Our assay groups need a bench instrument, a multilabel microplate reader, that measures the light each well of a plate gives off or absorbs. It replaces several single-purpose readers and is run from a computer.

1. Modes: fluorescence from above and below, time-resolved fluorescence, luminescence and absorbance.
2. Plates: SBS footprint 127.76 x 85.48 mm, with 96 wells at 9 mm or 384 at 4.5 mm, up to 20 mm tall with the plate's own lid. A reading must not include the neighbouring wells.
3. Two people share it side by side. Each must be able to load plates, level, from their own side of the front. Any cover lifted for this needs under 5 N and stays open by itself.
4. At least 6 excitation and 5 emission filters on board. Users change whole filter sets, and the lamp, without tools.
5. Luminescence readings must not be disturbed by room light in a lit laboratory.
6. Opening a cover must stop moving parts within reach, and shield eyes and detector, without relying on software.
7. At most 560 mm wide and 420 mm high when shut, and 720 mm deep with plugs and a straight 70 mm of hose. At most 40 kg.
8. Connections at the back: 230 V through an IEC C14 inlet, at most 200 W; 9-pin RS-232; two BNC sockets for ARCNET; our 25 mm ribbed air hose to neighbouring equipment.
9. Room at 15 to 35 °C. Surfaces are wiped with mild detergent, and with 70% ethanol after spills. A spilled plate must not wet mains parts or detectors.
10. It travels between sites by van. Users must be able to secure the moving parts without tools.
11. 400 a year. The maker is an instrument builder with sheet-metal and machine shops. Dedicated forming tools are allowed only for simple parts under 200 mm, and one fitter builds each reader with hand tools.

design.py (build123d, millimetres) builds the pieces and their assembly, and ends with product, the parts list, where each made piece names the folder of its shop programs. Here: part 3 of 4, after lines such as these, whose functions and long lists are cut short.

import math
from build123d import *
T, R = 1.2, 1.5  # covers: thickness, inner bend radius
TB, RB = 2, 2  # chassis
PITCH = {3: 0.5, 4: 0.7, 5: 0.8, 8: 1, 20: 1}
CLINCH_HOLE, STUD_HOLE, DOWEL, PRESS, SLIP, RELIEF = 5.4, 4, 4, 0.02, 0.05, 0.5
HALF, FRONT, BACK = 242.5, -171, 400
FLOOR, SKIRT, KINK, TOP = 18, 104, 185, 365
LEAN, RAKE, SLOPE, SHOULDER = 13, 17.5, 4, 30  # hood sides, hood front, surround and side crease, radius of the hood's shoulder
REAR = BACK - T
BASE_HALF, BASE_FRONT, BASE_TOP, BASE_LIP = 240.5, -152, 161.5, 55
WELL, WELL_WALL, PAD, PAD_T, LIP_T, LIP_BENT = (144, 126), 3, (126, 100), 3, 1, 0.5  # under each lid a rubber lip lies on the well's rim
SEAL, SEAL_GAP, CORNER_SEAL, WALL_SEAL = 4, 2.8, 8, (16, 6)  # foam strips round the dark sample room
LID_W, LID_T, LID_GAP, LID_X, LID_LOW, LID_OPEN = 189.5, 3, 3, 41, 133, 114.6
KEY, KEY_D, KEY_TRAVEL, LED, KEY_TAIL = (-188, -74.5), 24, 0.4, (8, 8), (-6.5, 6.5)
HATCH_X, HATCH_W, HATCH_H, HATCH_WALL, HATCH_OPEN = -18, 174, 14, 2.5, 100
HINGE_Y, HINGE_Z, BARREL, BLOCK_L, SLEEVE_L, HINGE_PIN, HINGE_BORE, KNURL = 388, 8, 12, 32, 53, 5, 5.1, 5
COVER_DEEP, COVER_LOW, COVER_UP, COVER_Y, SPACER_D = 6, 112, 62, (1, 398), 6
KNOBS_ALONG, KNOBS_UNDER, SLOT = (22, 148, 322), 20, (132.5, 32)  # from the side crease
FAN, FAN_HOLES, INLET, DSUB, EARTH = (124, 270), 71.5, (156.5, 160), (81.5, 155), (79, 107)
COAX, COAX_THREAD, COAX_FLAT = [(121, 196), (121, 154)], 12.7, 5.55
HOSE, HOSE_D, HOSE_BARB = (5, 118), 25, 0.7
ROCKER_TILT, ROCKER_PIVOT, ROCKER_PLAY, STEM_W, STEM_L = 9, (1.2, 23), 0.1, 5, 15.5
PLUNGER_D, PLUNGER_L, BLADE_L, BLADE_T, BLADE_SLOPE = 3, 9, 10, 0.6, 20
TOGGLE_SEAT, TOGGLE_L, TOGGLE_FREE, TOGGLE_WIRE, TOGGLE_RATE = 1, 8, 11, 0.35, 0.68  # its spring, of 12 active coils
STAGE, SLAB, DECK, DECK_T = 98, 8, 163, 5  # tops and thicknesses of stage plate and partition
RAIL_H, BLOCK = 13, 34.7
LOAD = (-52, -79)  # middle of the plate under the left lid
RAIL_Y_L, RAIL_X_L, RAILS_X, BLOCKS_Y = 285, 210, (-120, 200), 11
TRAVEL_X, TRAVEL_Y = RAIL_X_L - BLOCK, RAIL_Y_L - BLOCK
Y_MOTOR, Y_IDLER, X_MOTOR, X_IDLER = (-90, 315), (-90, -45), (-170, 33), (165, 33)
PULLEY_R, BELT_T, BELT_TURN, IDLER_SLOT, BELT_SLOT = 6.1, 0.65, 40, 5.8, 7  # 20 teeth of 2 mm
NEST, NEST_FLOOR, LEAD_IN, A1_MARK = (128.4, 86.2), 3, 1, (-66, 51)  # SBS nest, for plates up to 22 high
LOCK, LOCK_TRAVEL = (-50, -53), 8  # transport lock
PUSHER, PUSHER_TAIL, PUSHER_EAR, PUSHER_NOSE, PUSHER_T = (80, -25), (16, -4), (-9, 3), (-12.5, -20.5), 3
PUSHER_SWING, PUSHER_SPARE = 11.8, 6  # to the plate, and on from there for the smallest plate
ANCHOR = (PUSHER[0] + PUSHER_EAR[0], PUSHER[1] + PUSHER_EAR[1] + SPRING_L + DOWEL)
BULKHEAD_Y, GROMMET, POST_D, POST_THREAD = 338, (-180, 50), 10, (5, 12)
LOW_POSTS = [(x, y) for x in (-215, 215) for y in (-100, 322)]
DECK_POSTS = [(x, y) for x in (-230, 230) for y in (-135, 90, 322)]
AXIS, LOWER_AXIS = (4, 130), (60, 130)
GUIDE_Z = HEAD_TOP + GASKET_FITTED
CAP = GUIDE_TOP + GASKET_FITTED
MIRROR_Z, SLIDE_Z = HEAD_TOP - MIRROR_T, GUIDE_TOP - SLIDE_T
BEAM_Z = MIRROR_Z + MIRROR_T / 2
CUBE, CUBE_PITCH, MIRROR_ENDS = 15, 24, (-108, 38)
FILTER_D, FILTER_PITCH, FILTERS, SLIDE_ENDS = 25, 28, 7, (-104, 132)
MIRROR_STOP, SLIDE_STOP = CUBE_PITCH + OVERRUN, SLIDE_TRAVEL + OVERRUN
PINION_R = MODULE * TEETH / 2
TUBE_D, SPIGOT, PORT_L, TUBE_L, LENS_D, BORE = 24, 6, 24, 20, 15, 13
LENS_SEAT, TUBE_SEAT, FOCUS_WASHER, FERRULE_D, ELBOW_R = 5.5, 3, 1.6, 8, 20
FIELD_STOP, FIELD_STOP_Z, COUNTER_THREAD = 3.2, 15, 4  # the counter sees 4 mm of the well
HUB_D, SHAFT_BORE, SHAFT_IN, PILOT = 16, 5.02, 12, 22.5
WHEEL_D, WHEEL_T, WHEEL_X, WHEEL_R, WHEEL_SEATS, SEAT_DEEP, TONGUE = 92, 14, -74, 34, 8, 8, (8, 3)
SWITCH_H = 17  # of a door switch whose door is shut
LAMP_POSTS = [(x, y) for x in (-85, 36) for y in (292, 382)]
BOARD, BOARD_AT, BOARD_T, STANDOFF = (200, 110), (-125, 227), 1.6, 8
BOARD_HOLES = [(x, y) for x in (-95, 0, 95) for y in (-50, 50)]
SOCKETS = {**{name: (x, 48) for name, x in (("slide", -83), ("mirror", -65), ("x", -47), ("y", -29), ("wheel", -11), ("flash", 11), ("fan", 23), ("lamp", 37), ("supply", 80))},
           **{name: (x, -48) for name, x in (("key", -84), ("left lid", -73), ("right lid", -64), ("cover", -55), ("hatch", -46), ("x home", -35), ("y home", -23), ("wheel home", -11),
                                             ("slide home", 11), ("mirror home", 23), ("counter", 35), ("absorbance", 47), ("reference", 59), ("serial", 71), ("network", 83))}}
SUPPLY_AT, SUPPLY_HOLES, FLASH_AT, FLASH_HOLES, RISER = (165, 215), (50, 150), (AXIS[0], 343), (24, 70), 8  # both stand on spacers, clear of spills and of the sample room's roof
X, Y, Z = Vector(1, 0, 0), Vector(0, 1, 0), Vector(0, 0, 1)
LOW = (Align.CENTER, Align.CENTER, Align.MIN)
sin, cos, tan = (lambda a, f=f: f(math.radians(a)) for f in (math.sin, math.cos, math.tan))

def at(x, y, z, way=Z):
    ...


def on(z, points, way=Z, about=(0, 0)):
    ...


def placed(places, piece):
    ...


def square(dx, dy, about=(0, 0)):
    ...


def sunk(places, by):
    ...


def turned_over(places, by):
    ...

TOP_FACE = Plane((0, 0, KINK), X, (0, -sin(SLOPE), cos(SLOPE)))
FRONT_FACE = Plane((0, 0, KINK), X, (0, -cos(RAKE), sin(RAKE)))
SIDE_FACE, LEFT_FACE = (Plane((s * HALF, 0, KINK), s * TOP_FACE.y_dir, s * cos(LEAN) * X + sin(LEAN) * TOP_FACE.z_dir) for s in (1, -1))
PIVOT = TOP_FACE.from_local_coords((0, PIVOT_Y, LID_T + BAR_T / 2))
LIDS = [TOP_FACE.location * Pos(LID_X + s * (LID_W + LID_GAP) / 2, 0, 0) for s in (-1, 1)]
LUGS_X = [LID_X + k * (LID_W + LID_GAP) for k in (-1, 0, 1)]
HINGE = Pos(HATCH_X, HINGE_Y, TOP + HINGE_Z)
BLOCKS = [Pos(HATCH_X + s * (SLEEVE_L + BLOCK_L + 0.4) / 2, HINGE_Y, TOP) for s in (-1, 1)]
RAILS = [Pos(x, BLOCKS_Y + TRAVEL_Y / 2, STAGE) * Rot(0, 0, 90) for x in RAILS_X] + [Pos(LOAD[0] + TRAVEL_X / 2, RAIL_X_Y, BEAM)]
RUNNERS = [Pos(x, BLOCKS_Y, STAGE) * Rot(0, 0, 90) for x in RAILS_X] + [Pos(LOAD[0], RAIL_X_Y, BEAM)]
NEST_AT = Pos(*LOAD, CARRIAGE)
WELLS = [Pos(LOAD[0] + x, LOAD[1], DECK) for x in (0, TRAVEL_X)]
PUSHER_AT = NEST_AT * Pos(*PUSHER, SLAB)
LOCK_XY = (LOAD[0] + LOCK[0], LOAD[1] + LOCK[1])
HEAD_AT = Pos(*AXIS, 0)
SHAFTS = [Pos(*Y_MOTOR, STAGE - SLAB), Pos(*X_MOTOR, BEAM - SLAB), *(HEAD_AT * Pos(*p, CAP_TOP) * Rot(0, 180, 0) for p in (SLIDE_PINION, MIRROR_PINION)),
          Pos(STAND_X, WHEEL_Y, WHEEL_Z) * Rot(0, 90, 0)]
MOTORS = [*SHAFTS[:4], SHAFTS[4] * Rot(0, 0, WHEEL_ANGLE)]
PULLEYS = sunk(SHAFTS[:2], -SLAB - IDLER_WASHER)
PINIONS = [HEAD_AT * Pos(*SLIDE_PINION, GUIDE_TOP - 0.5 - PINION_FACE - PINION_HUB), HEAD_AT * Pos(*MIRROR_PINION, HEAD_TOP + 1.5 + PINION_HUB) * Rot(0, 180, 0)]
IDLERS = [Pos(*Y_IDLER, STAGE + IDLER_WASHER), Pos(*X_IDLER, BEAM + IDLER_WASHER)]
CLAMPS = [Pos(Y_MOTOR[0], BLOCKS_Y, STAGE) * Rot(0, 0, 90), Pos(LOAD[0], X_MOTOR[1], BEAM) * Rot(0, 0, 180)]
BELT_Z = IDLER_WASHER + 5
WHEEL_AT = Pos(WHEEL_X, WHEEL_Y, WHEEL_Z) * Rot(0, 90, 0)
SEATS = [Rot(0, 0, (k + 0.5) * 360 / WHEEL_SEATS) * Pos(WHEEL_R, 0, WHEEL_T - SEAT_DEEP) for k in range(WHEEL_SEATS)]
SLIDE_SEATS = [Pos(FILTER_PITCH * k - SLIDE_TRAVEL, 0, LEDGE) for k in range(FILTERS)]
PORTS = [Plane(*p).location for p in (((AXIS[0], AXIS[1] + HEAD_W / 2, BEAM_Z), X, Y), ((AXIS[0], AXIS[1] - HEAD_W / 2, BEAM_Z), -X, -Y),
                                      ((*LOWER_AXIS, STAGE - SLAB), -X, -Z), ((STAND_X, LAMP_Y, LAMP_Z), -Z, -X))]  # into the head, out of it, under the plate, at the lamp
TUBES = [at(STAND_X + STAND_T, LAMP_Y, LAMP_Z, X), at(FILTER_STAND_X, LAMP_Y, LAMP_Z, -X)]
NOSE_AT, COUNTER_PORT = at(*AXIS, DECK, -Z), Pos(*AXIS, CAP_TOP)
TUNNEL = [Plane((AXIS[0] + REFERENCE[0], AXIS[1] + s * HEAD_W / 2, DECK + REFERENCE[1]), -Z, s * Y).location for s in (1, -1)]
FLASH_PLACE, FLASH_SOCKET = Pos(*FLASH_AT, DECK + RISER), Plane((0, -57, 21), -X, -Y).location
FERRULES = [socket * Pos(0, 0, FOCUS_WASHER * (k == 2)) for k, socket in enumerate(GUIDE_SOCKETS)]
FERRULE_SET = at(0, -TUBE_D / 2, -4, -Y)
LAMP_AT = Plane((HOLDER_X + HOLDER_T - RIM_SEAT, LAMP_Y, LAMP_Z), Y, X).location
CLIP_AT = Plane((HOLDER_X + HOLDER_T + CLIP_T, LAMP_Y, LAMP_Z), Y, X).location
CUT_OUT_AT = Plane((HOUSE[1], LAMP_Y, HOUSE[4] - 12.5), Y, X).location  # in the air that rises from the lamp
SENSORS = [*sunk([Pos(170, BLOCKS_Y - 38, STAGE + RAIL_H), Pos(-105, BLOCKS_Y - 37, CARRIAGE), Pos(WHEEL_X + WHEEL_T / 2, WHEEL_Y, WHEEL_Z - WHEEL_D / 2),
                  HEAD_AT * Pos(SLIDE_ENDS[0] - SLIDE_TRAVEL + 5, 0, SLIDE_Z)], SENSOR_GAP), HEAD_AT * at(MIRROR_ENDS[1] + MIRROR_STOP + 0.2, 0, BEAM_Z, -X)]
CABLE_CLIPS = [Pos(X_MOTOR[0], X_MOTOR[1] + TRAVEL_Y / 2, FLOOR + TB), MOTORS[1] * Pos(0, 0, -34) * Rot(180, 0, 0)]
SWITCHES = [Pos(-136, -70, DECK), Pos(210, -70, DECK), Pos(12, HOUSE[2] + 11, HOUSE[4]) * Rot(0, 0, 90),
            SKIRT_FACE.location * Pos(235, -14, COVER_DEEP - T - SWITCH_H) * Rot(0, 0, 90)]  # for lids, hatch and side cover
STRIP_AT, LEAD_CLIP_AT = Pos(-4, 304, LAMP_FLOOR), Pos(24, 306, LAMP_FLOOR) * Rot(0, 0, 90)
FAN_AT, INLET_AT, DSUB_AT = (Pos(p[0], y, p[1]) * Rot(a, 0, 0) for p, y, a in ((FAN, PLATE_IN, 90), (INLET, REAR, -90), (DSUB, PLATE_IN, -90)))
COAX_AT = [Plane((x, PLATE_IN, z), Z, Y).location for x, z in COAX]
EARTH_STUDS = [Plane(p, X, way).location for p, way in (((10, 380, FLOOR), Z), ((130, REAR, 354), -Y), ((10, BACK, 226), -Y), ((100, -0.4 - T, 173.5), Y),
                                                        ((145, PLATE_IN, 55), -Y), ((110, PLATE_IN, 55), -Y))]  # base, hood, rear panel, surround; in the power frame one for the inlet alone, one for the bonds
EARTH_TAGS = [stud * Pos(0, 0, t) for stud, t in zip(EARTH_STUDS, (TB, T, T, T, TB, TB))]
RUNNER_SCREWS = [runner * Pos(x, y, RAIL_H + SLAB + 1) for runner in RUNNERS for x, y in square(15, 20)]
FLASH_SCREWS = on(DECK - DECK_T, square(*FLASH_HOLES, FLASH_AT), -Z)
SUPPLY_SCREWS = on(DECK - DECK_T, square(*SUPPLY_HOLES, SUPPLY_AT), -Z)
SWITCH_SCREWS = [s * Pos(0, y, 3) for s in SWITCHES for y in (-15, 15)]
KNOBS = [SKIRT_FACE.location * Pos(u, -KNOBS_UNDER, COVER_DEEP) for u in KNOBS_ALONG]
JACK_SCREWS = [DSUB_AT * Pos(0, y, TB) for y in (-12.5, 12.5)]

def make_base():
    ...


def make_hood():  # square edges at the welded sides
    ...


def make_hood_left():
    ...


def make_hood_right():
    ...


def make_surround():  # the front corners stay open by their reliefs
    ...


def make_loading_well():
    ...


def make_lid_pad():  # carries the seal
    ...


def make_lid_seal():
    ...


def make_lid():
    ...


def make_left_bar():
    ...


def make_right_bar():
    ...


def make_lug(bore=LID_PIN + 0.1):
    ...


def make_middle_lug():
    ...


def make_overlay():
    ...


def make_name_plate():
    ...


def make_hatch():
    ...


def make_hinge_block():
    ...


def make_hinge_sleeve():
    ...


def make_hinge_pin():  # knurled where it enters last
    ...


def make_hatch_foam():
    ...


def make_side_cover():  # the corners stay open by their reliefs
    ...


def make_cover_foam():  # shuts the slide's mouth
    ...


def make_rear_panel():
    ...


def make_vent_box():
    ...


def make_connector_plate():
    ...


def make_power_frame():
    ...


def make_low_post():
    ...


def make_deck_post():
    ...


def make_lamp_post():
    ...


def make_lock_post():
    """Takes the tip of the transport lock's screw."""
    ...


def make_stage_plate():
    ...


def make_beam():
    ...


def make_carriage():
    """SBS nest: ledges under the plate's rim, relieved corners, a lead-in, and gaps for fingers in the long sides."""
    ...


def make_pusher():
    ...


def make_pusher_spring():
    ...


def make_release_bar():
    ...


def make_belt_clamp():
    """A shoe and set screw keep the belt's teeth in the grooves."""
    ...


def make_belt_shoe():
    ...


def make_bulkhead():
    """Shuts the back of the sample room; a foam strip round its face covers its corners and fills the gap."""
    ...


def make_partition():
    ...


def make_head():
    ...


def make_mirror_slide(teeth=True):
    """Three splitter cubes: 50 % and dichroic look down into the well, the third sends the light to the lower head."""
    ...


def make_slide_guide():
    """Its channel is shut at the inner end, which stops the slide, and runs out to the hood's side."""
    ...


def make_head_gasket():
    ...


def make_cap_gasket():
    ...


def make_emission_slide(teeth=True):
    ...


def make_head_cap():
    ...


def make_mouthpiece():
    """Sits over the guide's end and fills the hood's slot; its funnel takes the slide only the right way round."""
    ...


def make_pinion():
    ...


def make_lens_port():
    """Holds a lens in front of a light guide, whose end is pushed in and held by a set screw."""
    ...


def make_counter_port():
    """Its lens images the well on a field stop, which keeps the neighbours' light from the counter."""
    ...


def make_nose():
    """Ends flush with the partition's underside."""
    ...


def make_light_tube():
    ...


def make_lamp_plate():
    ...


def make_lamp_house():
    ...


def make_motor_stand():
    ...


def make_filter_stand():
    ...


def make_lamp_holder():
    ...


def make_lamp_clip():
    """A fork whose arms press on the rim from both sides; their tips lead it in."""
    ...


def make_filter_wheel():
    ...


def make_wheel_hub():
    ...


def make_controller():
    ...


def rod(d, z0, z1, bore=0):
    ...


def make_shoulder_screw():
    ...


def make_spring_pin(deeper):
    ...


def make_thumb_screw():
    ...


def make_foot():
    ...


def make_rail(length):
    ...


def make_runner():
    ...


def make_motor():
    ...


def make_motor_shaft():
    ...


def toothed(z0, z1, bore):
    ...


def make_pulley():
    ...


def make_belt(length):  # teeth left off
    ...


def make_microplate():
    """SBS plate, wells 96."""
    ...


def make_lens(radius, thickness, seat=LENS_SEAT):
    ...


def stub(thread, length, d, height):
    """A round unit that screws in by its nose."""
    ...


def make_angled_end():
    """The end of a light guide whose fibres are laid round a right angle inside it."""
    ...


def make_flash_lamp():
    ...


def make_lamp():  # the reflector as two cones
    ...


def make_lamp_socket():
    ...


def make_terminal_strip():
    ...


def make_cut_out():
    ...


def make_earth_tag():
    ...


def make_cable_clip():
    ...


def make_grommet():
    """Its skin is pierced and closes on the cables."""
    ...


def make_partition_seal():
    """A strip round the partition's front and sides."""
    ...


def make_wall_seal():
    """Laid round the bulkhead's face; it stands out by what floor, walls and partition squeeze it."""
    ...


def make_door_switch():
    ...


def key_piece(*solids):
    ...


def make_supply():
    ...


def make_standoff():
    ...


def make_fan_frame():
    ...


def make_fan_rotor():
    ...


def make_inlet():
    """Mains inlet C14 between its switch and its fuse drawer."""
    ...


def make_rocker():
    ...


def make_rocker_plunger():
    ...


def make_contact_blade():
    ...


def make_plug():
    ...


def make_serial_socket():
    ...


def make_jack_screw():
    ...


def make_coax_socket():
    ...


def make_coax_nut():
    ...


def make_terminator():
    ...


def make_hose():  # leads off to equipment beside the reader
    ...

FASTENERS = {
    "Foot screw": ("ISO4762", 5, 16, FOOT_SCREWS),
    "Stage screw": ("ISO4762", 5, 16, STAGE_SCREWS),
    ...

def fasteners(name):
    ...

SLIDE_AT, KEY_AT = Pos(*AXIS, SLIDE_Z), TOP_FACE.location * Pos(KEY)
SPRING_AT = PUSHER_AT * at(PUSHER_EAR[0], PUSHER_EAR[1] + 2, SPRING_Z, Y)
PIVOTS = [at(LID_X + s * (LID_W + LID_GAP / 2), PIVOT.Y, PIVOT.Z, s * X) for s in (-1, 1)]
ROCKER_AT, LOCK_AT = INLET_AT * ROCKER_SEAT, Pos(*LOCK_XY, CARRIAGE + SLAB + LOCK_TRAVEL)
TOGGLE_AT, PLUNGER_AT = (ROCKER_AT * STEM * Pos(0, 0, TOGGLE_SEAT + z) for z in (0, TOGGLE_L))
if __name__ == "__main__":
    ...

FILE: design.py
    PADS = [TOP_FACE.location * Pos(well.position.X, LOAD[1] / cos(SLOPE)) for well in WELLS]
    CORNERS = on(FLOOR + TB, [(s * (BASE_HALF - TB - CORNER_SEAL / 2), BASE_FRONT + TB + CORNER_SEAL / 2) for s in (-1, 1)])
    RISERS = sunk(SUPPLY_SCREWS + FLASH_SCREWS, DECK_T + RISER) + SWITCH_SCREWS[6:]
    assembly = Compound(children=[
        make_base(),  # Base-1
        *placed(CORNERS, Box(CORNER_SEAL, CORNER_SEAL, DECK - DECK_T - FLOOR - TB, align=LOW)),  # Corner seal
        *placed([Pos(*p, FLOOR - 6) for p in LOW_POSTS], make_foot()),  # Foot
        make_hood(),  # Hood-1
        make_hood_left(),  # Left hood side-1
        make_hood_right(),  # Right hood side-1
        FRONT_FACE.location * make_name_plate(),  # Name plate-1
        make_surround(),  # Surround-1
        TOP_FACE.location * make_overlay(),  # Overlay-1
        KEY_AT * key_piece(rod(KEY_D, 0, 0.2), rod(KEY_D, 0.2, 0.8, KEY_D - 2.3)),  # Key base-1
        KEY_AT * key_piece(rod(KEY_D - 2.5, 0.2 + KEY_TRAVEL, 0.9)),  # Key-1
        KEY_AT * Pos(LED) * rod(4, 0.2, 0.9),  # Key LED-1
        *placed(LIDS, make_lid()),  # Lid
        *placed(PADS, make_lid_pad()),  # Lid pad
        *placed(sunk(PADS, PAD_T), make_lid_seal()),  # Lid seal
        *placed(WELLS, make_loading_well()),  # Loading well
        LIDS[0] * make_left_bar(),  # Left hinge bar-1
        LIDS[1] * make_right_bar(),  # Right hinge bar-1
        *placed([Pos(x, 0, 0) for x in LUGS_X[::2]], make_lug()),  # Lug
        Pos(LID_X, 0, 0) * make_middle_lug(),  # Middle lug-1
        *placed([*PIVOTS, PUSHER_AT], make_shoulder_screw()),  # Pivot screw
        *placed(SWITCHES, make_door_switch()),  # Door switch
        *placed(SWITCHES, rod(3, 4, SWITCH_H)),  # Door switch plunger
        Pos(HATCH_X, HINGE_Y, TOP) * make_hatch(),  # Hatch-1
        *placed(BLOCKS, make_hinge_block()),  # Hinge block
        HINGE * Rot(0, 90, 0) * make_hinge_sleeve(),  # Hinge sleeve-1
        HINGE * Rot(0, 90, 0) * make_hinge_pin(),  # Hinge pin-1

        Pos(0, 0, TOP - T) * make_hatch_foam(),  # Hatch foam-1
        make_side_cover(),  # Side cover-1
        SIDE_FACE.location * Pos(*SLOT, COVER_DEEP - T) * make_cover_foam(),  # Cover foam-1
        *placed(KNOBS, rod(SPACER_D, -COVER_DEEP, 0, 4.3)),  # Cover spacer
        *placed(KNOBS, make_thumb_screw()),  # Thumb screw
        make_rear_panel(),  # Rear panel-1
        make_vent_box(),  # Vent box-1
        at(HOSE[0], BACK - 0.95, HOSE[1], Y) * make_hose(),  # Air hose-1
        make_power_frame(),  # Power frame-1
        make_connector_plate(),  # Connector plate-1
        FAN_AT * make_fan_frame(),  # Fan-1
        FAN_AT * make_fan_rotor(),  # Fan rotor-1
        INLET_AT * make_inlet(),  # Mains inlet-1
        ROCKER_AT * make_rocker(),  # Mains rocker-1
        TOGGLE_AT * rod(PLUNGER_D, 0, TOGGLE_L, PLUNGER_D - 2 * TOGGLE_WIRE),  # Rocker spring-1
        PLUNGER_AT * make_rocker_plunger(),  # Rocker plunger-1
        ROCKER_AT * make_contact_blade(),  # Contact blade-1
        INLET_AT * make_plug(),  # Mains plug-1
        DSUB_AT * make_serial_socket(),  # Serial socket-1
        *placed(JACK_SCREWS, make_jack_screw()),  # Jack screw
        *placed(COAX_AT, make_coax_socket()),  # Coax socket
        *placed(turned_over(COAX_AT, TB), make_coax_nut()),  # Coax nut
        COAX_AT[1] * make_terminator(),  # Terminator-1
        *placed(on(FLOOR + TB, LOW_POSTS), make_low_post()),  # Low post
        make_stage_plate(),  # Stage plate-1
        *placed(on(STAGE, DECK_POSTS), make_deck_post()),  # Deck post
        Pos(*LOCK_XY, STAGE) * make_lock_post(),  # Lock post-1
        LOCK_AT * stub(4, 16, 16, 3.5),  # Lock screw-1
        *placed(RAILS[:2], make_rail(RAIL_Y_L)),  # Long rail
        *placed(RUNNERS[:2], make_runner()),  # Long rail runner
        RAILS[2] * make_rail(RAIL_X_L),  # Cross rail-1
        RUNNERS[2] * make_runner(),  # Cross rail runner-1
        make_beam(),  # Beam-1
        *placed(MOTORS, make_motor()),  # Motor
        *placed(SHAFTS, make_motor_shaft()),  # Motor shaft
        *placed(PULLEYS, make_pulley()),  # Pulley
        *placed(IDLERS, toothed(1.5, 8.5, 8.1)),  # Idler
        *placed(IDLERS, rod(8, 0, 10, 5.1)),  # Idler bearing
        IDLERS[0] * Rot(0, 0, 90) * make_belt(Y_MOTOR[1] - Y_IDLER[1]),  # Long belt-1
        PULLEYS[1] * make_belt(X_IDLER[0] - X_MOTOR[0]),  # Cross belt-1
        *placed(CLAMPS, make_belt_clamp()),  # Belt clamp
        *placed([clamp * Pos(0, -PULLEY_R - BELT_T, BELT_Z) * Rot(90, 0, 0) for clamp in CLAMPS], make_belt_shoe()),  # Belt shoe
        *placed(sunk(RUNNER_SCREWS, 1), rod(5.6, 0, 1, 3.1)),  # Runner washer
        *placed(CABLE_CLIPS, make_cable_clip()),  # Cable clip
        *placed(SENSORS, rod(8, -22, 0)),  # Home sensor
        NEST_AT * make_carriage(),  # Carriage-1
        PUSHER_AT * make_pusher(),  # Pusher-1
        PUSHER_AT * Pos(PUSHER_EAR) * make_spring_pin(0),  # Ear pin-1
        NEST_AT * Pos(*ANCHOR, SLAB) * make_spring_pin(SLAB),  # Anchor pin-1
        PUSHER_AT * Pos(*PUSHER_TAIL, PUSHER_T) * rod(DOWEL, -20, 0),  # Tail pin-1
        SPRING_AT * make_pusher_spring(),  # Pusher spring-1
        make_release_bar(),  # Release bar-1
        NEST_AT * Pos(0, 0, NEST_FLOOR) * make_microplate(),  # Microplate-1
        make_bulkhead(),  # Bulkhead-1
        at(GROMMET[0], BULKHEAD_Y, GROMMET[1], -Y) * make_grommet(),  # Grommet-1
        make_wall_seal(),  # Bulkhead seal-1
        make_partition(),  # Partition-1
        make_partition_seal(),  # Partition seal-1
        Pos(*AXIS, DECK) * make_head(),  # Head-1
        NOSE_AT * make_nose(),  # Nose-1
        *placed(PORTS, make_lens_port()),  # Lens port
        COUNTER_PORT * make_counter_port(),  # Counter port-1
        *placed([*PORTS[:2], PORTS[3], COUNTER_PORT], make_lens(9.2, 5.4)),  # Lens
        NOSE_AT * make_lens(11.5, 4.3),  # Nose lens-1
        Pos(*LOWER_AXIS, STAGE) * rod(25, 0, 3),  # Lower window-1
        PORTS[2] * make_lens(11.8, 5.2),  # Lower lens-1
        PORTS[2] * Pos(0, 0, PORT_L) * rod(16, 0, FOCUS_WASHER, 8.4),  # Focus washer-1
        TUBES[0] * make_lens(27.5, 2.6, TUBE_SEAT),  # Collimator-1
        *placed([FERRULES[0], *FERRULES[3:]], stub(FERRULE_D, 7, 10, 16)),  # Light guide end
        *placed(FERRULES[1:3], make_angled_end()),  # Angled guide end
        TUNNEL[1] * stub(8, 7, 14, 16),
        Pos(*AXIS, STAGE) * stub(20, SLAB, 46, 11),
        Pos(*AXIS, MIRROR_Z) * make_mirror_slide(),  # Mirror slide-1
        *placed(on(BEAM_Z, [(k * CUBE_PITCH, 0) for k in (-1, 1)], Z, AXIS), Box(CUBE, CUBE, CUBE)),  # Splitter cube
        Pos(*AXIS, BEAM_Z) * Box(CUBE, CUBE, CUBE),  # Dichroic cube-1
        Pos(*AXIS, GUIDE_Z) * make_head_gasket(),  # Head gasket-1
        Pos(*AXIS, GUIDE_Z) * make_slide_guide(),  # Slide guide-1
        Pos(*AXIS, CAP) * make_cap_gasket(),  # Cap gasket-1
        HEAD_AT * make_mouthpiece(),  # Mouthpiece-1
        SLIDE_AT * make_emission_slide(),  # Emission slide-1
        *placed([SLIDE_AT * seat for seat in SLIDE_SEATS[:-1]], rod(FILTER_D, 0, 4)),  # Emission filter
        Pos(*AXIS, CAP) * make_head_cap(),  # Head cap-1
        *placed(PINIONS, make_pinion()),  # Pinion
        COUNTER_PORT * Pos(0, 0, PORT_L) * stub(20, COUNTER_THREAD, 34, 100),
        FLASH_PLACE * make_flash_lamp(),  # Flash lamp-1
        *placed(RISERS, rod(8, 0, RISER, 4.3)),  # Spacer
        *placed(on(DECK, LAMP_POSTS), make_lamp_post()),  # Lamp post
        make_lamp_plate(),  # Lamp plate-1
        make_lamp_house(),  # Lamp house-1
        make_motor_stand(),  # Motor stand-1
        make_filter_stand(),  # Filter stand-1
        *placed(TUBES, make_light_tube()),  # Light tube
        TUBES[1] * rod(LENS_D, -SPIGOT, TUBE_SEAT - SPIGOT),  # Heat filter-1
        WHEEL_AT * make_wheel_hub(),  # Wheel hub-1
        WHEEL_AT * make_filter_wheel(),  # Filter wheel-1
        *placed([WHEEL_AT * seat for seat in SEATS], rod(LENS_D, 0, 5)),  # Excitation filter
        WHEEL_AT * Pos(0, 0, WHEEL_T) * stub(4, 16, 12, 22),  # Wheel knob-1
        make_lamp_holder(),  # Lamp holder-1
        CLIP_AT * make_lamp_clip(),  # Lamp clip-1
        LAMP_AT * make_lamp(),  # Lamp-1
        LAMP_AT * make_lamp_socket(),  # Lamp socket-1
        STRIP_AT * make_terminal_strip(),  # Terminal strip-1
        LEAD_CLIP_AT * make_cable_clip(),  # Lamp lead clip-1
        CUT_OUT_AT * make_cut_out(),  # Lamp cut-out-1
        *placed(EARTH_TAGS, make_earth_tag()),  # Earth tag
        *placed(sunk(EARTH_TAGS, -1.6), rod(7, 0, 1.2, 4.1)),  # Earth washer
        Pos(*SUPPLY_AT, DECK + RISER) * make_supply(),  # Power supply-1
        *placed(on(DECK, BOARD_HOLES, Z, BOARD_AT), make_standoff()),  # Standoff
        Pos(*BOARD_AT, DECK + STANDOFF) * make_controller(),  # Controller-1
        *fasteners("Foot screw"),  # Foot screw
        *fasteners("Stage screw"),  # Stage screw
        *fasteners("Deck screw"),  # Deck screw
        *fasteners("Post screw"),  # Post screw
        *fasteners("Rail screw"),  # Rail screw
        *fasteners("Runner screw"),  # Runner screw
        *fasteners("Clamp screw"),  # Clamp screw
        *fasteners("Belt screw"),  # Belt screw
        *fasteners("Stop pin"),  # Stop pin
        *fasteners("Datum pin"),  # Datum pin
        *fasteners("Head dowel"),  # Head dowel
        *fasteners("Drive motor screw"),  # Drive motor screw
        *fasteners("Cap motor screw"),  # Cap motor screw
        *fasteners("Wheel motor screw"),  # Wheel motor screw
        *fasteners("Hub screw"),  # Hub screw
        *fasteners("Idler screw"),  # Idler screw
        *fasteners("Idler washer"),  # Idler washer
        *fasteners("Idler nut"),  # Idler nut
        *fasteners("Sensor nut"),  # Sensor nut
        *fasteners("Bracket screw"),  # Bracket screw
        *fasteners("Deck bracket screw"),  # Deck bracket screw
        *fasteners("Under screw"),  # Under screw
        *fasteners("Head screw"),  # Head screw
        *fasteners("Flash screw"),  # Flash screw
        *fasteners("Supply screw"),  # Supply screw
        *fasteners("Head bolt"),  # Head bolt
        *fasteners("Cap screw"),  # Cap screw
        *fasteners("Mouth screw"),  # Mouth screw
        *fasteners("Ferrule screw"),  # Ferrule screw
        *fasteners("Wheel filter screw"),  # Wheel filter screw
        *fasteners("Slide filter screw"),  # Slide filter screw
        *fasteners("Small screw"),  # Small screw
        *fasteners("Cover switch screw"),  # Cover switch screw
        *fasteners("Cut-out screw"),  # Cut-out screw
        *fasteners("Small nut"),  # Small nut
        *fasteners("Board screw"),  # Board screw
        *fasteners("Bar washer"),  # Bar washer
        *fasteners("Bar screw"),  # Bar screw
        *fasteners("Lid pin"),  # Lid pin
        *fasteners("Block screw"),  # Block screw
        *fasteners("Hood screw"),  # Hood screw
        *fasteners("Panel washer"),  # Panel washer
        *fasteners("Panel screw"),  # Panel screw
        *fasteners("Fan screw"),  # Fan screw
        *fasteners("Fan nut"),  # Fan nut
        *fasteners("Inlet screw"),  # Inlet screw
        *fasteners("Inlet nut"),  # Inlet nut
        *fasteners("Earth stud"),  # Earth stud
        *fasteners("Earth nut"),  # Earth nut
        *fasteners("Clinch stud"),  # Clinch stud
        *fasteners("Stud nut"),  # Stud nut
        *fasteners("Base nut"),  # Base nut
        *fasteners("Frame nut"),  # Frame nut
        *fasteners("Hood nut"),  # Hood nut
        *fasteners("Panel nut"),  # Panel nut
    ])

    def n(name, first=1, last=None):
        """Names of copies: one, a run, or all of a fastener."""
        last = last or (len(FASTENERS[name][3]) if name in FASTENERS and first == 1 else first)
        return [f"{name}-{k}" for k in range(first, last + 1)]

    def made(folder, material, finish, **more):
        return {"folder": folder, "material": material, "finish": finish, **more}

    def bought(name, material, finish, grams, *threads, **more):
        return {"bought": name, "material": material, "finish": finish, "grams": grams, **({"threads": list(threads)} if threads else {}), **more}

    def thread(d, place, length, male=False, pitch=None):
        return {"male": male, "d": d, "pitch": pitch or PITCH[d], "from": place.position, "to": (place * Pos(0, 0, -length)).position}

    def threads(d, places, length, male=False):
        return [thread(d, p, length, male) for p in places]

    def put(copies, way=Z, travel=60, **more):
        return {"put": copies if isinstance(copies, list) else [copies], "from": way, "travel": travel, **more}

    def fit(name, first=1, last=None, **more):
        """Steps that bring fasteners in along their own axes."""
        ways = {}
        for copy in n(name, first, last):
            ways.setdefault(tuple(round(v, 4) for v in Plane(FASTENERS[name][3][int(copy.split("-")[-1]) - 1]).z_dir), []).append(copy)
        return [put(copies, way, FASTENERS[name][2] + 6, **more) for way, copies in ways.items()]

    def group(name, *steps, way=Z, travel=120, **more):
        return [{"group": name, "steps": list(steps)}, put("@" + name, way, travel, **more)]

    def start(copy):
        return {"put": [copy]}

    def lens_port(name, way, lens):
        return group(name.lower(), start(name), put(lens, -way, 10), way=way, travel=40)

    def guide_end(name, k):
        return [put(name, Plane(FERRULES[k]).z_dir, 10), *fit("Ferrule screw", k + 1, k + 1)]

    def earthed(k):
        way = Plane(EARTH_STUDS[k - 1]).z_dir
        return [put(f"Clinch stud-{k}", -way, 15), *[put(f"{name}-{k}", way, 15) for name in ("Earth tag", "Earth washer", "Stud nut")]]

    def idler(k):
        return [put(f"Idler washer-{k + 2}"), put([f"Idler-{k}", f"Idler bearing-{k}"]), *fit("Idler screw", k, k), *fit("Idler washer", k, k), *fit("Idler nut", k, k)]

    def door_switch(k, way=Z):
        return put([f"Door switch-{k}", f"Door switch plunger-{k}"], way, 30)

    def belt_clamp(k, way):
        return [put(f"Belt clamp-{k}"), put(f"Belt shoe-{k}", way, 30), *fit("Belt screw", k, k)]

    def joint(name, kind, on_body, at_point, axis, span=None, **more):
        return {"name": name, "type": kind, "on": on_body, "moves": name, "at": at_point, "axis": axis, **({"range": span} if span else {}), **more}

    def act(name, moved, start_at, end_at, grip, place, by, curve, hold="Base-1"):
        return {"act": name, "joint": moved, "from": start_at, "to": end_at, "grip": grip, "at": place.position, "hold": hold, "by": by, "curve": curve, "source": "worked"}

    def cable(d, finish, *points):
        """A cable through points on the frame, or (body, point)."""
        points = [p if isinstance(p[0], str) else ("frame", p) for p in (tuple(p) for p in points)]
        spots = [Vector(p) for _, p in points]
        ways = [(spots[min(k + 1, len(spots) - 1)] - p).normalized() if k == 0 else (p - spots[k - 1]).normalized() for k, p in enumerate(spots)]
        ways = [(way + ways[min(k + 1, len(ways) - 1)]).normalized() for k, way in enumerate(ways)]
        return {"d": d, "finish": finish, "through": [[body, p, way] for (body, _), p, way in zip(points, spots, ways)]}

    def lead(socket, *points, d=4.5, finish="grey plastic", pin=0):
        """A sheathed cable from a socket of the controller, or a wire from one of its pins."""
        x, y = (a + b for a, b in zip(BOARD_AT, SOCKETS[socket]))
        return cable(d, finish, (x + pin, y, DECK + STANDOFF + BOARD_T + 5), (x + pin, y, DECK + 38), *points)

    def pair(socket, *points, apart=(0, 0, 1)):
        return [lead(socket, *(Vector(p) + s * Vector(apart) for p in points), d=1.4, finish=f"{colour} plastic", pin=1.25 * s) for s, colour in ((-1, "red"), (1, "black"))]

    def tail(k):
        """The way out of a light guide's end."""
        end = FERRULES[k] * at(ELBOW_R + 6, 0, ELBOW_R + 6, X) if k in (1, 2) else FERRULES[k] * Pos(0, 0, 16)
        return [tuple((end * Pos(0, 0, z)).position) for z in (0, 8)]

    def to_tag(k):
        return [(EARTH_TAGS[k] * Pos(x, 0, z)).position for x, z in ((26, 8), (14, 2.1))]

    def to_sensor(k):
        return [(SENSORS[k] * Pos(0, 0, z)).position for z in (-34, -22)]

    def under_stage(x, dx, dz):
        """Down behind the partition and through the grommet."""
        return [(x, 330, 190), (x, 380, 175), (x, 384, 95), *[(GROMMET[0] + dx, BULKHEAD_Y + dy, GROMMET[1] + dz) for dy in (14, 0, -14)]]

    def rolling_loop(dx):
        """From the clip on the floor to the clip under the cross motor."""
        (x, y0, z0), (_, y1, z1) = ((clip * Pos(0, 0, 5)).position for clip in CABLE_CLIPS)
        return [(x + dx, y, z0) for y in (y0 + 60, y0 + 20, y0, y1 + 20, y1 - 20)] + [("beam", (x + dx, y, z)) for y, z in ((y1 - 48, (z0 + z1) / 2), (y1 - 20, z1), (y1, z1), (y1 + 22, z1))]

    STEEL, ALU, SHEET_ALU, RUBBER = "steel DC01", "aluminium 6061-T6", "aluminium 5052-H32", "rubber EPDM"
    CREAM, BLACK, GREY, SILICONE = "#e6e2d6 paint", "black anodised aluminium", "#55565c paint", "#a0452c rubber"
    MOTOR = "hybrid stepper motor NEMA 17, 34 long, 200 steps, 0.26 N m, 12 V 4 W"
    KEY_UNIT, SWITCH_UNIT = "membrane key 24 mm with snap dome, 3 N, and green LED", "plunger door switch 30 V 1 A, 3 mm travel, closes after 1 mm, 0.3 N"
    FAN_UNIT = "axial fan 80 x 80 x 25, 12 V, 64 m3/h"
    INLET_UNIT = f"IEC appliance inlet with switch and fuse T 1.6 A, C14, 10 A, screwed, rocker 3 N, on a compression spring of free length {TOGGLE_FREE}, {TOGGLE_RATE} N/mm"
    IDLER_UNIT, RAIL_UNIT = "idler pulley GT2, 20 teeth, on ball bearings, bore 5", "profile rail and carriage miniature 12, standard, {} long, 2.84 kN"
    TUBE_THREAD = thread(20, Pos(0, 0, -2), SPIGOT - 2, True)
    PER_DEGREE, RACK_DEGREE = BELT_TURN / 360, math.radians(PINION_R)
    PLATE_OUT, SLIDE_EJECTED, SLIDE_OUT, COVER_OFF = 260, 141, 350, 260
    KNOB_OUT, WHEEL_KNOB_OUT, LOCKED = 6 * 360, 8 * 360, 360 * LOCK_TRAVEL / PITCH[4]
    DOORS = {"left lid": "Lid-1", "right lid": "Lid-2", "hatch": "Hatch-1", "side cover": "Side cover-1"}
    KNOBS_OFF = {f"thumb screw {k}": KNOB_OUT for k in (1, 2, 3)}
    NEST_XYZ = NEST_AT.position
    SUPPLY_END = [(SUPPLY_AT[0] + 9.5 * (4 - k), SUPPLY_AT[1] + 99, DECK + RISER + 17) for k in range(9)]
    above = lambda p, h=25: (p[0], p[1], p[2] + h)
    LID_EDGE, PLATE_SIDE = Pos(LIDS[0].position.X, FRONT - LID_T, LID_LOW), NEST_AT * Pos(0, 0, 13)
    to_strip = lambda s: [(-150, 258 + s / 3, 240), (-150, 282 + s / 3, 265), (-100, 287 + s / 3, 266), (-45, 298 + s / 3, 266), (-25, 304 + s, 265), (-13, 304 + s, 265)]
    cut_out_tab = lambda x: [(CUT_OUT_AT * Pos(x, 0, z)).position for z in (30, 20)]
    inlet_tab = lambda dx, dz: [(INLET[0] + dx, y, INLET[1] + dz) for y in (REAR - 28, REAR - 38)]

    product = {
        "name": "Multilabel microplate reader",
        "yearly": 400,
        "pieces": {
            "Base": made("base", STEEL, CREAM, inside="black paint"),
            "Hood": made("hood", STEEL, CREAM),
            "Left hood side": made("hood_left", STEEL, CREAM),
            "Right hood side": made("hood_right", STEEL, CREAM),
            "Side cover": made("side_cover", STEEL, CREAM),
            "Surround": made("surround", STEEL, "#bcc6e6 paint"),
            "Rear panel": made("rear_panel", STEEL, GREY),
            "Vent box": made("vent_box", STEEL, GREY),
            "Connector plate": made("connector_plate", "stainless steel 304", "stainless steel"),
            "Power frame": made("power_frame", STEEL, "zinc steel"),
            "Lamp house": made("lamp_house", STEEL, "zinc steel"),
            "Bulkhead": made("bulkhead", STEEL, "black paint"),
            "Release bar": made("release_bar", STEEL, "blackened steel"),
            "Lug": made("lug", STEEL, "black paint"),
            "Middle lug": made("middle_lug", STEEL, "black paint"),
            "Lid": made("lid", "acrylic", "#0b0d12 plastic"),
            "Lid pad": made("lid_pad", "ABS", "black plastic"),
            "Lid seal": made("lid_seal", RUBBER, "black rubber"),
            "Loading well": made("loading_well", "ABS", "black plastic"),
            "Left hinge bar": made("left_bar", "aluminium 6063-T6", "#66676a anodised aluminium"),
            "Right hinge bar": made("right_bar", "aluminium 6063-T6", "#66676a anodised aluminium"),
            "Overlay": made("overlay", "PET", "#8fbfdc plastic"),
            "Name plate": made("name_plate", "PET", "#86aad4 plastic"),
            "Hatch": made("hatch", "PC-ABS V0", "#dcdcdc plastic"),
            "Hinge block": made("hinge_block", ALU, "aluminium"),
            "Hinge sleeve": made("hinge_sleeve", ALU, "aluminium"),
            "Hinge pin": made("hinge_pin", "stainless steel 304", "stainless steel"),
            "Hatch foam": made("hatch_foam", "foam", "dark grey foam"),
            "Cover foam": made("cover_foam", "foam", "black foam"),
            "Low post": made("low_post", ALU, "aluminium"),
            "Deck post": made("deck_post", ALU, BLACK),
            "Lamp post": made("lamp_post", ALU, BLACK),
            "Lock post": made("lock_post", ALU, BLACK),
            "Stage plate": made("stage_plate", SHEET_ALU, BLACK),
            "Beam": made("beam", SHEET_ALU, BLACK),
            "Partition": made("partition", SHEET_ALU, BLACK),
            "Lamp plate": made("lamp_plate", SHEET_ALU, BLACK),
            "Head cap": made("head_cap", SHEET_ALU, BLACK),
            "Carriage": made("carriage", SHEET_ALU, BLACK),
            "Pusher": made("pusher", "brass C260", "brass"),
            "Pusher spring": made("pusher_spring", "stainless steel 304", "stainless steel"),
            "Belt clamp": made("belt_clamp", ALU, BLACK),
            "Belt shoe": made("belt_shoe", "stainless steel 304", "stainless steel"),
            "Head": made("head", ALU, BLACK),
            "Slide guide": made("slide_guide", ALU, BLACK),
            "Head gasket": made("head_gasket", RUBBER, "black rubber"),
            "Cap gasket": made("cap_gasket", RUBBER, "black rubber"),
            "Mouthpiece": made("mouthpiece", "PA12", "black plastic"),
            "Mirror slide": made("mirror_slide", ALU, BLACK),
            "Emission slide": made("emission_slide", ALU, BLACK),
            "Pinion": made("pinion", "brass C360", "brass"),
            "Nose": made("nose", ALU, BLACK, threads=[TUBE_THREAD]),
            "Lens port": made("lens_port", ALU, BLACK, threads=[TUBE_THREAD]),
            "Counter port": made("counter_port", ALU, BLACK, threads=[TUBE_THREAD]),
            "Light tube": made("light_tube", ALU, BLACK, threads=[TUBE_THREAD]),
            "Motor stand": made("motor_stand", ALU, BLACK),
            "Filter stand": made("filter_stand", ALU, BLACK),
            "Lamp holder": made("lamp_holder", ALU, "aluminium"),
            "Lamp clip": made("lamp_clip", "stainless spring steel 301", "stainless steel", flexible=True),
            "Filter wheel": made("filter_wheel", ALU, BLACK),
            "Wheel hub": made("wheel_hub", ALU, "aluminium"),
            "Controller": made("controller", "FR4", "green"),
            **{name: {"bought": f"{standard} {'' if standard == 'ISO2338' else 'M'}{m}{f'x{length}' if length else ''}"} for name, (standard, m, length, _) in FASTENERS.items()},
            "Foot": bought("rubber foot 30 x 18 with a steel sleeve for M5, 20 kg", "rubber", "black rubber", 14),
            "Thumb screw": bought("knurled thumb screw M4 x 10, with collar, head 15", "steel", "black plastic", 4, thread(4, Pos(), 10, True)),
            "Wheel knob": bought("knurled thumb screw M4 x 16, tall head 12 x 22", "steel", "black plastic", 6, thread(4, Pos(), 16, True)),
            "Lock screw": bought("knurled thumb screw M4 x 16, low, head 16 x 3.5, with a locking patch", "stainless steel", "stainless steel", 7, thread(4, Pos(), 16, True)),
            "Spacer": bought("round spacer 8 x 8, bore 4.3", "aluminium", "aluminium", 0.8),
            "Cover spacer": bought("self-clinching spacer 6 x 6, bore 4.3", "steel", "zinc steel", 0.6),
            "Pivot screw": bought("shoulder screw 4 x 3.2, M3", "stainless steel", "stainless steel", 1.4, thread(3, Pos(), 5, True)),
            "Ear pin": bought("grooved pin with neck for a spring, DIN 1469, 4 x 8", "stainless steel", "stainless steel", 0.8),
            "Anchor pin": bought("grooved pin with neck for a spring, DIN 1469, 4 x 16", "stainless steel", "stainless steel", 1.6),
            "Tail pin": bought("grooved pin ISO 8745, 4 x 20", "stainless steel", "stainless steel", 2),
            "Runner washer": bought("spring lock washer M3, DIN 7980, square section, 3.1 x 5.6 x 1", "zinc steel", "zinc steel", 0.1),
            "Earth washer": bought("spring lock washer M4, DIN 7980, square section, 4.1 x 7 x 1.2", "zinc steel", "zinc steel", 0.2),
            "Focus washer": {"bought": "ISO7089 M8"},
            "Earth tag": bought("bare ring terminal 2.5 mm2, M4", "copper, tinned", "tin", 1.2),
            "Cable clip": bought("self-adhesive cable clip 19 x 19, for 8 mm", "pa6", "black plastic", 1),
            "Lamp lead clip": bought("self-adhesive cable clip 19 x 19, for 8 mm, natural", "pa6", "#e8e8dc plastic", 1),
            "Grommet": bought("rubber grommet, blind, for a 20 mm hole, 20 x 15, 1.5 mm panel", "rubber", "black rubber", 2.1),
            "Partition seal": bought("self-adhesive foam strip 4 x 4", "foam", "black foam", 3),
            "Bulkhead seal": bought("self-adhesive foam strip 16 x 6", "foam", "black foam", 11),
            "Corner seal": bought("self-adhesive foam strip 8 x 8", "foam", "black foam", 1),
            "Standoff": bought("hexagon standoff M3 x 8, male and female", "brass", "nickel", 1.6, thread(3, Pos(), 5, True), thread(3, Pos(0, 0, STANDOFF), 6)),
            "Key base": bought(KEY_UNIT, "PET", "white plastic", 0.3),
            "Key": bought(KEY_UNIT, "PET", "#26262a plastic", 0.2),
            "Key LED": bought(KEY_UNIT, "epoxy", "#7be06a plastic", 0.02),
            "Door switch": bought(SWITCH_UNIT, "pbt", "black plastic", 4),
            "Door switch plunger": bought(SWITCH_UNIT, "acetal", "black plastic", 0.2),
            "Air hose": bought("ribbed air hose 25 mm", "TPE", "#2f80d0 plastic", 22, flexible=True),
            "Fan": bought(FAN_UNIT, "pbt, glass-filled", "black plastic", 44),
            "Fan rotor": bought(FAN_UNIT, "pbt, glass-filled", "dark grey plastic", 30),
            "Mains inlet": bought(INLET_UNIT, "pa6", "black plastic", 45),
            "Mains rocker": bought(INLET_UNIT, "pa6", "black plastic", 1.5),
            "Rocker plunger": bought(INLET_UNIT, "pa6", "white plastic", 0.07),
            "Rocker spring": bought(INLET_UNIT, "spring steel", "steel", 0.09),
            "Contact blade": bought(INLET_UNIT, "brass", "silver", 0.25),
            "Mains plug": bought("mains cord 3 x 1 mm2 with IEC C13 connector", "PVC", "black plastic", 35),
            "Serial socket": bought("D-subminiature panel connector, 9 pins", "steel", "nickel", 8, *threads(3, on(0, [(0, -12.5), (0, 12.5)]), 3)),
            "Jack screw": bought("D-subminiature jack screw M3 x 5", "brass", "nickel", 0.8, thread(3, Pos(), 5, True)),
            "Coax socket": bought("insulated BNC panel socket, body with a flat, 1/2-28", "brass", "nickel", 9, thread(COAX_THREAD, Pos(), 7, True, 0.907)),
            "Coax nut": bought("panel nut 1/2-28", "brass", "nickel", 2, thread(COAX_THREAD, Pos(0, 0, 2.5), 2.5, False, 0.907)),
            "Terminator": bought("BNC terminator 93 ohm", "brass", "black plastic", 10),
            "Long rail": bought(RAIL_UNIT.format(RAIL_Y_L), "bearing steel", "ground steel", 185),
            "Long rail runner": bought(RAIL_UNIT.format(RAIL_Y_L), "bearing steel", "ground steel", 34, *threads(3, on(RAIL_H, square(15, 20)), 3.5)),
            "Cross rail": bought(RAIL_UNIT.format(RAIL_X_L), "bearing steel", "ground steel", 137),
            "Cross rail runner": bought(RAIL_UNIT.format(RAIL_X_L), "bearing steel", "ground steel", 34, *threads(3, on(RAIL_H, square(15, 20)), 3.5)),
            "Motor": bought(MOTOR, "laminated steel", "black paint", 216, *threads(3, on(0, square(31, 31)), 4.5)),
            "Motor shaft": bought(MOTOR, "stainless steel 303", "ground steel", 4),
            "Pulley": bought("timing pulley GT2, 20 teeth, 6 mm belt, bore 5", "aluminium 6061", "aluminium", 6, thread(3, at(0, HUB_D / 2, 13, Y), 5.5)),
            "Idler": bought(IDLER_UNIT, "aluminium 6061", "aluminium", 3),
            "Idler bearing": bought(IDLER_UNIT, "bearing steel", "ground steel", 2),
            "Long belt": bought("timing belt round-tooth 2 mm, 6 wide, endless, 760 long", "rubber", "black rubber", 6, flexible=True),
            "Cross belt": bought("timing belt round-tooth 2 mm, 6 wide, endless, 710 long", "rubber", "black rubber", 5, flexible=True),
            "Home sensor": bought("inductive sensor M8 x 1, 22 long, 12 V, NPN open collector, range 4 mm on steel", "stainless steel", "stainless steel", 8, thread(8, Pos(), 22, True)),
            "Microplate": bought("microplate, 96 wells, SBS", "PS medical", "white plastic", 55, prop=True),
            "Lens": bought("plano-convex lens 15 mm, focal length 20, fused silica", "glass", "clear", 1.4),
            "Nose lens": bought("plano-convex lens 15 mm, focal length 25, fused silica", "glass", "clear", 1.2),
            "Lower lens": bought("plano-convex lens 15 mm, focal length 15, dense flint", "glass", "clear", 2.2),
            "Lower window": bought("optical window 25 x 3, fused silica", "glass", "clear", 3.2),
            "Collimator": bought("plano-convex lens 15 mm, focal length 60, fused silica", "glass", "clear", 0.8),
            "Heat filter": bought("heat-reflecting filter 15 x 3 on fused silica", "glass", "clear", 1.2),
            "Excitation filter": bought("interference filter 15 x 5 in an aluminium ring", "aluminium", "#5a78d0 glass", 2),
            "Emission filter": bought("interference filter 25 x 4 in an aluminium ring", "aluminium", "#60b070 glass", 5),
            "Splitter cube": bought("beam splitter cube 15 mm, 50 %", "glass", "clear", 8),
            "Dichroic cube": bought("dichroic cube 15 mm, edge at 400 nm", "glass", "clear", 8),
            "Light guide end": bought("quartz fibre light guide end, plain ferrule 8", "stainless steel", "stainless steel", 9),

            "Angled guide end": bought("quartz fibre light guide end, right-angled, plain ferrule 8", "stainless steel", "stainless steel", 20),
            "Reference photodiode": bought("silicon photodiode module with amplifier, 5 V, nose M8 x 1", "aluminium", BLACK, 8, thread(8, Pos(), 7, True)),
            "Absorbance photodiode": bought("silicon photodiode module 28 x 28 with sealed quartz window and amplifier, 5 V, stub M20 x 1", "aluminium", BLACK, 45, thread(20, Pos(), SLAB, True)),
            "Photomultiplier": bought("photon counting head 5 V 0.5 W with its own high voltage and a prescaler, nose M20 x 1", "aluminium", BLACK, 270, thread(20, Pos(), COUNTER_THREAD, True)),
            "Flash lamp": bought("xenon flash lamp module 12 V 5 W with 340 nm filter and fibre socket", "aluminium", "aluminium", 220, *threads(4, on(0, square(*FLASH_HOLES), -Z), 9), thread(3, FLASH_SOCKET * FERRULE_SET, 8)),
            "Lamp": bought("halogen reflector lamp GU5.3, 50 mm, 12 V 75 W", "glass", "chrome", 28),
            "Lamp socket": bought("ceramic lamp socket GU5.3 with spring clip contacts and silicone leads", "ceramic", "#e6dcc6 ceramic", 9),
            "Terminal strip": bought("ceramic terminal strip, 2 poles, 2.5 mm2, 24 A", "ceramic", "#d8d2c0 ceramic", 8),
            "Lamp cut-out": bought("bimetal disc thermostat, 70 C, opens when hot, 10 A", "phenolic", "black plastic", 6),
            "Power supply": bought("mains power supply in a metal case, 230 V to 12 V, 200 W", "aluminium", "aluminium", 660, *threads(4, on(0, square(*SUPPLY_HOLES), -Z), 4)),
        },
        "bodies": {
            "frame": ["Base-1"],
            "left lid": ["Lid-1", "Lid pad-1", "Lid seal-1", "Left hinge bar-1", "Pivot screw-1", *n("Bar screw", 1, 3), *n("Bar washer", 1, 3)],
            "right lid": ["Lid-2", "Lid pad-2", "Lid seal-2", "Right hinge bar-1", "Pivot screw-2", *n("Bar screw", 4, 6), *n("Bar washer", 4, 6)],
            **{f"{door} switch": [f"Door switch plunger-{k}"] for k, door in enumerate(DOORS, 1)},
            "key": ["Key-1"], "rocker": ["Mains rocker-1", "Rocker spring-1"], "rocker plunger": ["Rocker plunger-1"],
            "fan": ["Fan rotor-1"], "plug": ["Mains plug-1"], "terminator": ["Terminator-1"],
            "hatch": ["Hatch-1", "Hinge pin-1"],
            "side cover": ["Side cover-1", "Cover foam-1", *n("Cover spacer", 1, 3)],
            **{f"thumb screw {k}": [f"Thumb screw-{k}"] for k in (1, 2, 3)},
            "beam drive": ["Motor shaft-1", "Pulley-1", "Hub screw-1"], "beam idler": ["Idler-1"],
            "beam": ["Beam-1", *n("Long rail runner", 1, 2), *n("Runner screw", 1, 8), *n("Runner washer", 1, 8), "Belt clamp-1", "Belt shoe-1", "Belt screw-1", *n("Clamp screw", 1, 2), "Cross rail-1", *n("Rail screw", 13, 17),
                     *n("Stop pin", 3, 4), *n("Datum pin", 3, 4), "Motor-2", *n("Drive motor screw", 5, 8), "Idler bearing-2", "Idler screw-2", "Idler washer-2", "Idler washer-4", "Idler nut-2",
                     "Cross belt-1", "Home sensor-2", "Sensor nut-2", "Cable clip-2"],
            "carriage drive": ["Motor shaft-2", "Pulley-2", "Hub screw-2"], "carriage idler": ["Idler-2"],
            "carriage": ["Carriage-1", "Cross rail runner-1", *n("Runner screw", 9, 12), *n("Runner washer", 9, 12), "Belt clamp-2", "Belt shoe-2", "Belt screw-2", *n("Clamp screw", 3, 4), "Pivot screw-3", "Anchor pin-1", "Pusher spring-1"],
            "pusher": ["Pusher-1", "Ear pin-1", "Tail pin-1"],
            "plate": ["Microplate-1"], "lock screw": ["Lock screw-1"],
            "slide drive": ["Motor shaft-3", "Pinion-1", "Hub screw-3"],
            "emission slide": ["Emission slide-1", *n("Emission filter", 1, FILTERS - 1), *n("Slide filter screw")],
            "mirror drive": ["Motor shaft-4", "Pinion-2", "Hub screw-4"],
            "mirror slide": ["Mirror slide-1", *n("Splitter cube", 1, 2), "Dichroic cube-1"],
            "wheel drive": ["Motor shaft-5", "Wheel hub-1", "Hub screw-5"],
            "wheel": ["Filter wheel-1", *n("Excitation filter", 1, WHEEL_SEATS), *n("Wheel filter screw")],
            "wheel knob": ["Wheel knob-1"], "lamp": ["Lamp-1", "Lamp socket-1"],
        },
        "joins": [
            ["Hood-1", "Left hood side-1", "weld"], ["Hood-1", "Right hood side-1", "weld"],  # TIG, ground flush
            *[[nut, sheet, "press"] for nuts, sheet in ((n("Base nut"), "Base-1"), (n("Frame nut"), "Power frame-1"), (n("Hood nut", 1, 3), "Hood-1"), (n("Hood nut", 4) + n("Hood nut", 6, 8), "Right hood side-1"),
                                                       (n("Hood nut", 5), "Left hood side-1"), (n("Panel nut"), "Rear panel-1"), (n("Cover spacer", 1, 3), "Side cover-1")) for nut in nuts],
            *[[pin, seat, "press"] for pin, seat in (*zip(n("Stop pin") + n("Datum pin"), (["Stage plate-1"] * 2 + ["Beam-1"] * 2) * 2), *zip(n("Head dowel"), ["Slide guide-1"] * 2),
                                                    ("Anchor pin-1", "Carriage-1"), ("Ear pin-1", "Pusher-1"), ("Tail pin-1", "Pusher-1"), ("Lid pin-1", "Middle lug-1"), ("Hinge pin-1", "Hatch-1"))],
            *[[stud, sheet, "press"] for stud, sheet in zip(n("Clinch stud"), ["Base-1", "Hood-1", "Rear panel-1", "Surround-1"] + ["Power frame-1"] * 2 + ["Surround-1"] * 3)],
            ["Air hose-1", "Rear panel-1", "snap"], ["Grommet-1", "Bulkhead-1", "snap"],
            *[[piece, seat, "glue"] for piece, seat in (("Name plate-1", "Hood-1"), ("Overlay-1", "Surround-1"), ("Key base-1", "Surround-1"), ("Hatch foam-1", "Hood-1"), ("Cover foam-1", "Side cover-1"),
                                                       *zip(n("Lid pad", 1, 2) + n("Lid seal", 1, 2), n("Lid", 1, 2) + n("Lid pad", 1, 2)), *zip(n("Corner seal", 1, 2), ["Base-1"] * 2),
                                                       *zip(n("Loading well", 1, 2), ["Partition-1"] * 2), ("Lower window-1", "Stage plate-1"),  # bedded in black silicone, against spills
                                                       ("Partition seal-1", "Partition-1"), ("Bulkhead seal-1", "Bulkhead-1"), ("Cable clip-1", "Base-1"), ("Cable clip-2", "Motor-2"), ("Lamp lead clip-1", "Lamp plate-1"),
                                                       *zip(n("Lens", 1, 4), [*n("Lens port", 1, 2), "Lens port-4", "Counter port-1"]), ("Nose lens-1", "Nose-1"), ("Lower lens-1", "Lens port-3"),
                                                       ("Collimator-1", "Light tube-1"), ("Heat filter-1", "Light tube-2"),  # silicone, for the lamp's heat
                                                       *[(cube, "Mirror slide-1") for cube in (*n("Splitter cube", 1, 2), "Dichroic cube-1")])],
            ["Lamp socket-1", "Lamp-1", "clamp"],  # the socket's sprung contacts grip the pins
        ],
        "joints": [
            *[joint(name, "hinge", "frame", (x, PIVOT.Y, PIVOT.Z), -X, [0, LID_OPEN], holds_by="hand") for name, x in zip(("left lid", "right lid"), LUGS_X[::2])],
            *[joint(f"{door} switch", "slide", "frame", place.position, Plane(place).z_dir, [-1, 2]) for door, place in zip(DOORS, SWITCHES)],
            joint("key", "slide", "frame", KEY_AT.position, -TOP_FACE.z_dir, [0, KEY_TRAVEL]),
            joint("rocker", "hinge", "frame", ROCKER_AT.position, X, [0, 2 * ROCKER_TILT], holds_by=["Rocker plunger-1", "Contact blade-1"]),
            joint("rocker plunger", "slide", "rocker", PLUNGER_AT.position, Plane(PLUNGER_AT).z_dir, [-1.5, 0.5]),
            joint("plug", "slide", "frame", INLET_AT.position, Y, [0, 25], loose=True),
            joint("terminator", "slide", "frame", COAX_AT[1].position, Y, [0, 15], loose=True),  # a quarter turn of its bayonet locks it
            joint("fan", "hinge", "frame", FAN_AT.position, Y),
            joint("hatch", "hinge", "frame", HINGE.position, -X, [0, HATCH_OPEN], holds_by="hand"),
            *[joint(f"thumb screw {k + 1}", "screw", "frame", place.position, X, [0, KNOB_OUT], pitch=PITCH[4], comes_out=True) for k, place in enumerate(KNOBS)],
            joint("side cover", "slide", "frame", KNOBS[1].position, X, [0, COVER_OFF], loose=True, after=KNOBS_OFF),  # once its screws are out, the hand holds it
            joint("beam drive", "hinge", "frame", MOTORS[0].position, Z, [0, TRAVEL_Y / PER_DEGREE]),
            joint("beam idler", "hinge", "frame", IDLERS[0].position, Z),
            joint("beam", "slide", "frame", RUNNERS[0].position, Y, [0, TRAVEL_Y]),
            joint("carriage drive", "hinge", "beam", MOTORS[1].position, -Z, [0, TRAVEL_X / PER_DEGREE]),
            joint("carriage idler", "hinge", "beam", IDLERS[1].position, Z),
            joint("carriage", "slide", "beam", RUNNERS[2].position, X, [0, TRAVEL_X]),
            joint("pusher", "hinge", "carriage", PUSHER_AT.position, -Z, [0, PUSHER_SWING]),  # with the plate in; empty, it goes on by PUSHER_SPARE to the carriage's edge
            joint("plate", "slide", "carriage", NEST_XYZ, Z, [0, PLATE_OUT], loose=True, after={"left lid": LID_OPEN}),
            joint("lock screw", "screw", "carriage", LOCK_AT.position, -Z, [0, LOCKED], pitch=PITCH[4], after={"left lid": LID_OPEN}),
            joint("slide drive", "hinge", "frame", MOTORS[2].position, Z, [-SLIDE_STOP / RACK_DEGREE, SLIDE_EJECTED / RACK_DEGREE]),
            joint("emission slide", "slide", "frame", SLIDE_AT.position, X, [-SLIDE_STOP, SLIDE_OUT], comes_out=True, after={"side cover": COVER_OFF}),  # the cover stays on up to SLIDE_STOP, and the pinion lets go after SLIDE_EJECTED
            joint("mirror drive", "hinge", "frame", MOTORS[3].position, -Z, [-MIRROR_STOP / RACK_DEGREE, MIRROR_STOP / RACK_DEGREE]),
            joint("mirror slide", "slide", "frame", (*AXIS, BEAM_Z), X, [-MIRROR_STOP, MIRROR_STOP]),
            joint("wheel drive", "hinge", "frame", WHEEL_AT.position, X),
            joint("wheel knob", "screw", "wheel drive", WHEEL_AT.position, X, [0, WHEEL_KNOB_OUT], pitch=PITCH[4], comes_out=True, after={"hatch": HATCH_OPEN}),
            joint("wheel", "slide", "wheel drive", WHEEL_AT.position, Z, [0, 110], comes_out=True, after={"hatch": HATCH_OPEN, "wheel knob": WHEEL_KNOB_OUT}, holds_by="hand"),  # the knob holds it; without, it lies on the hub's tongue
            joint("lamp", "slide", "frame", LAMP_AT.position, Z, [0, 110], comes_out=True, after={"hatch": HATCH_OPEN}, holds_by="hand"),
        ],
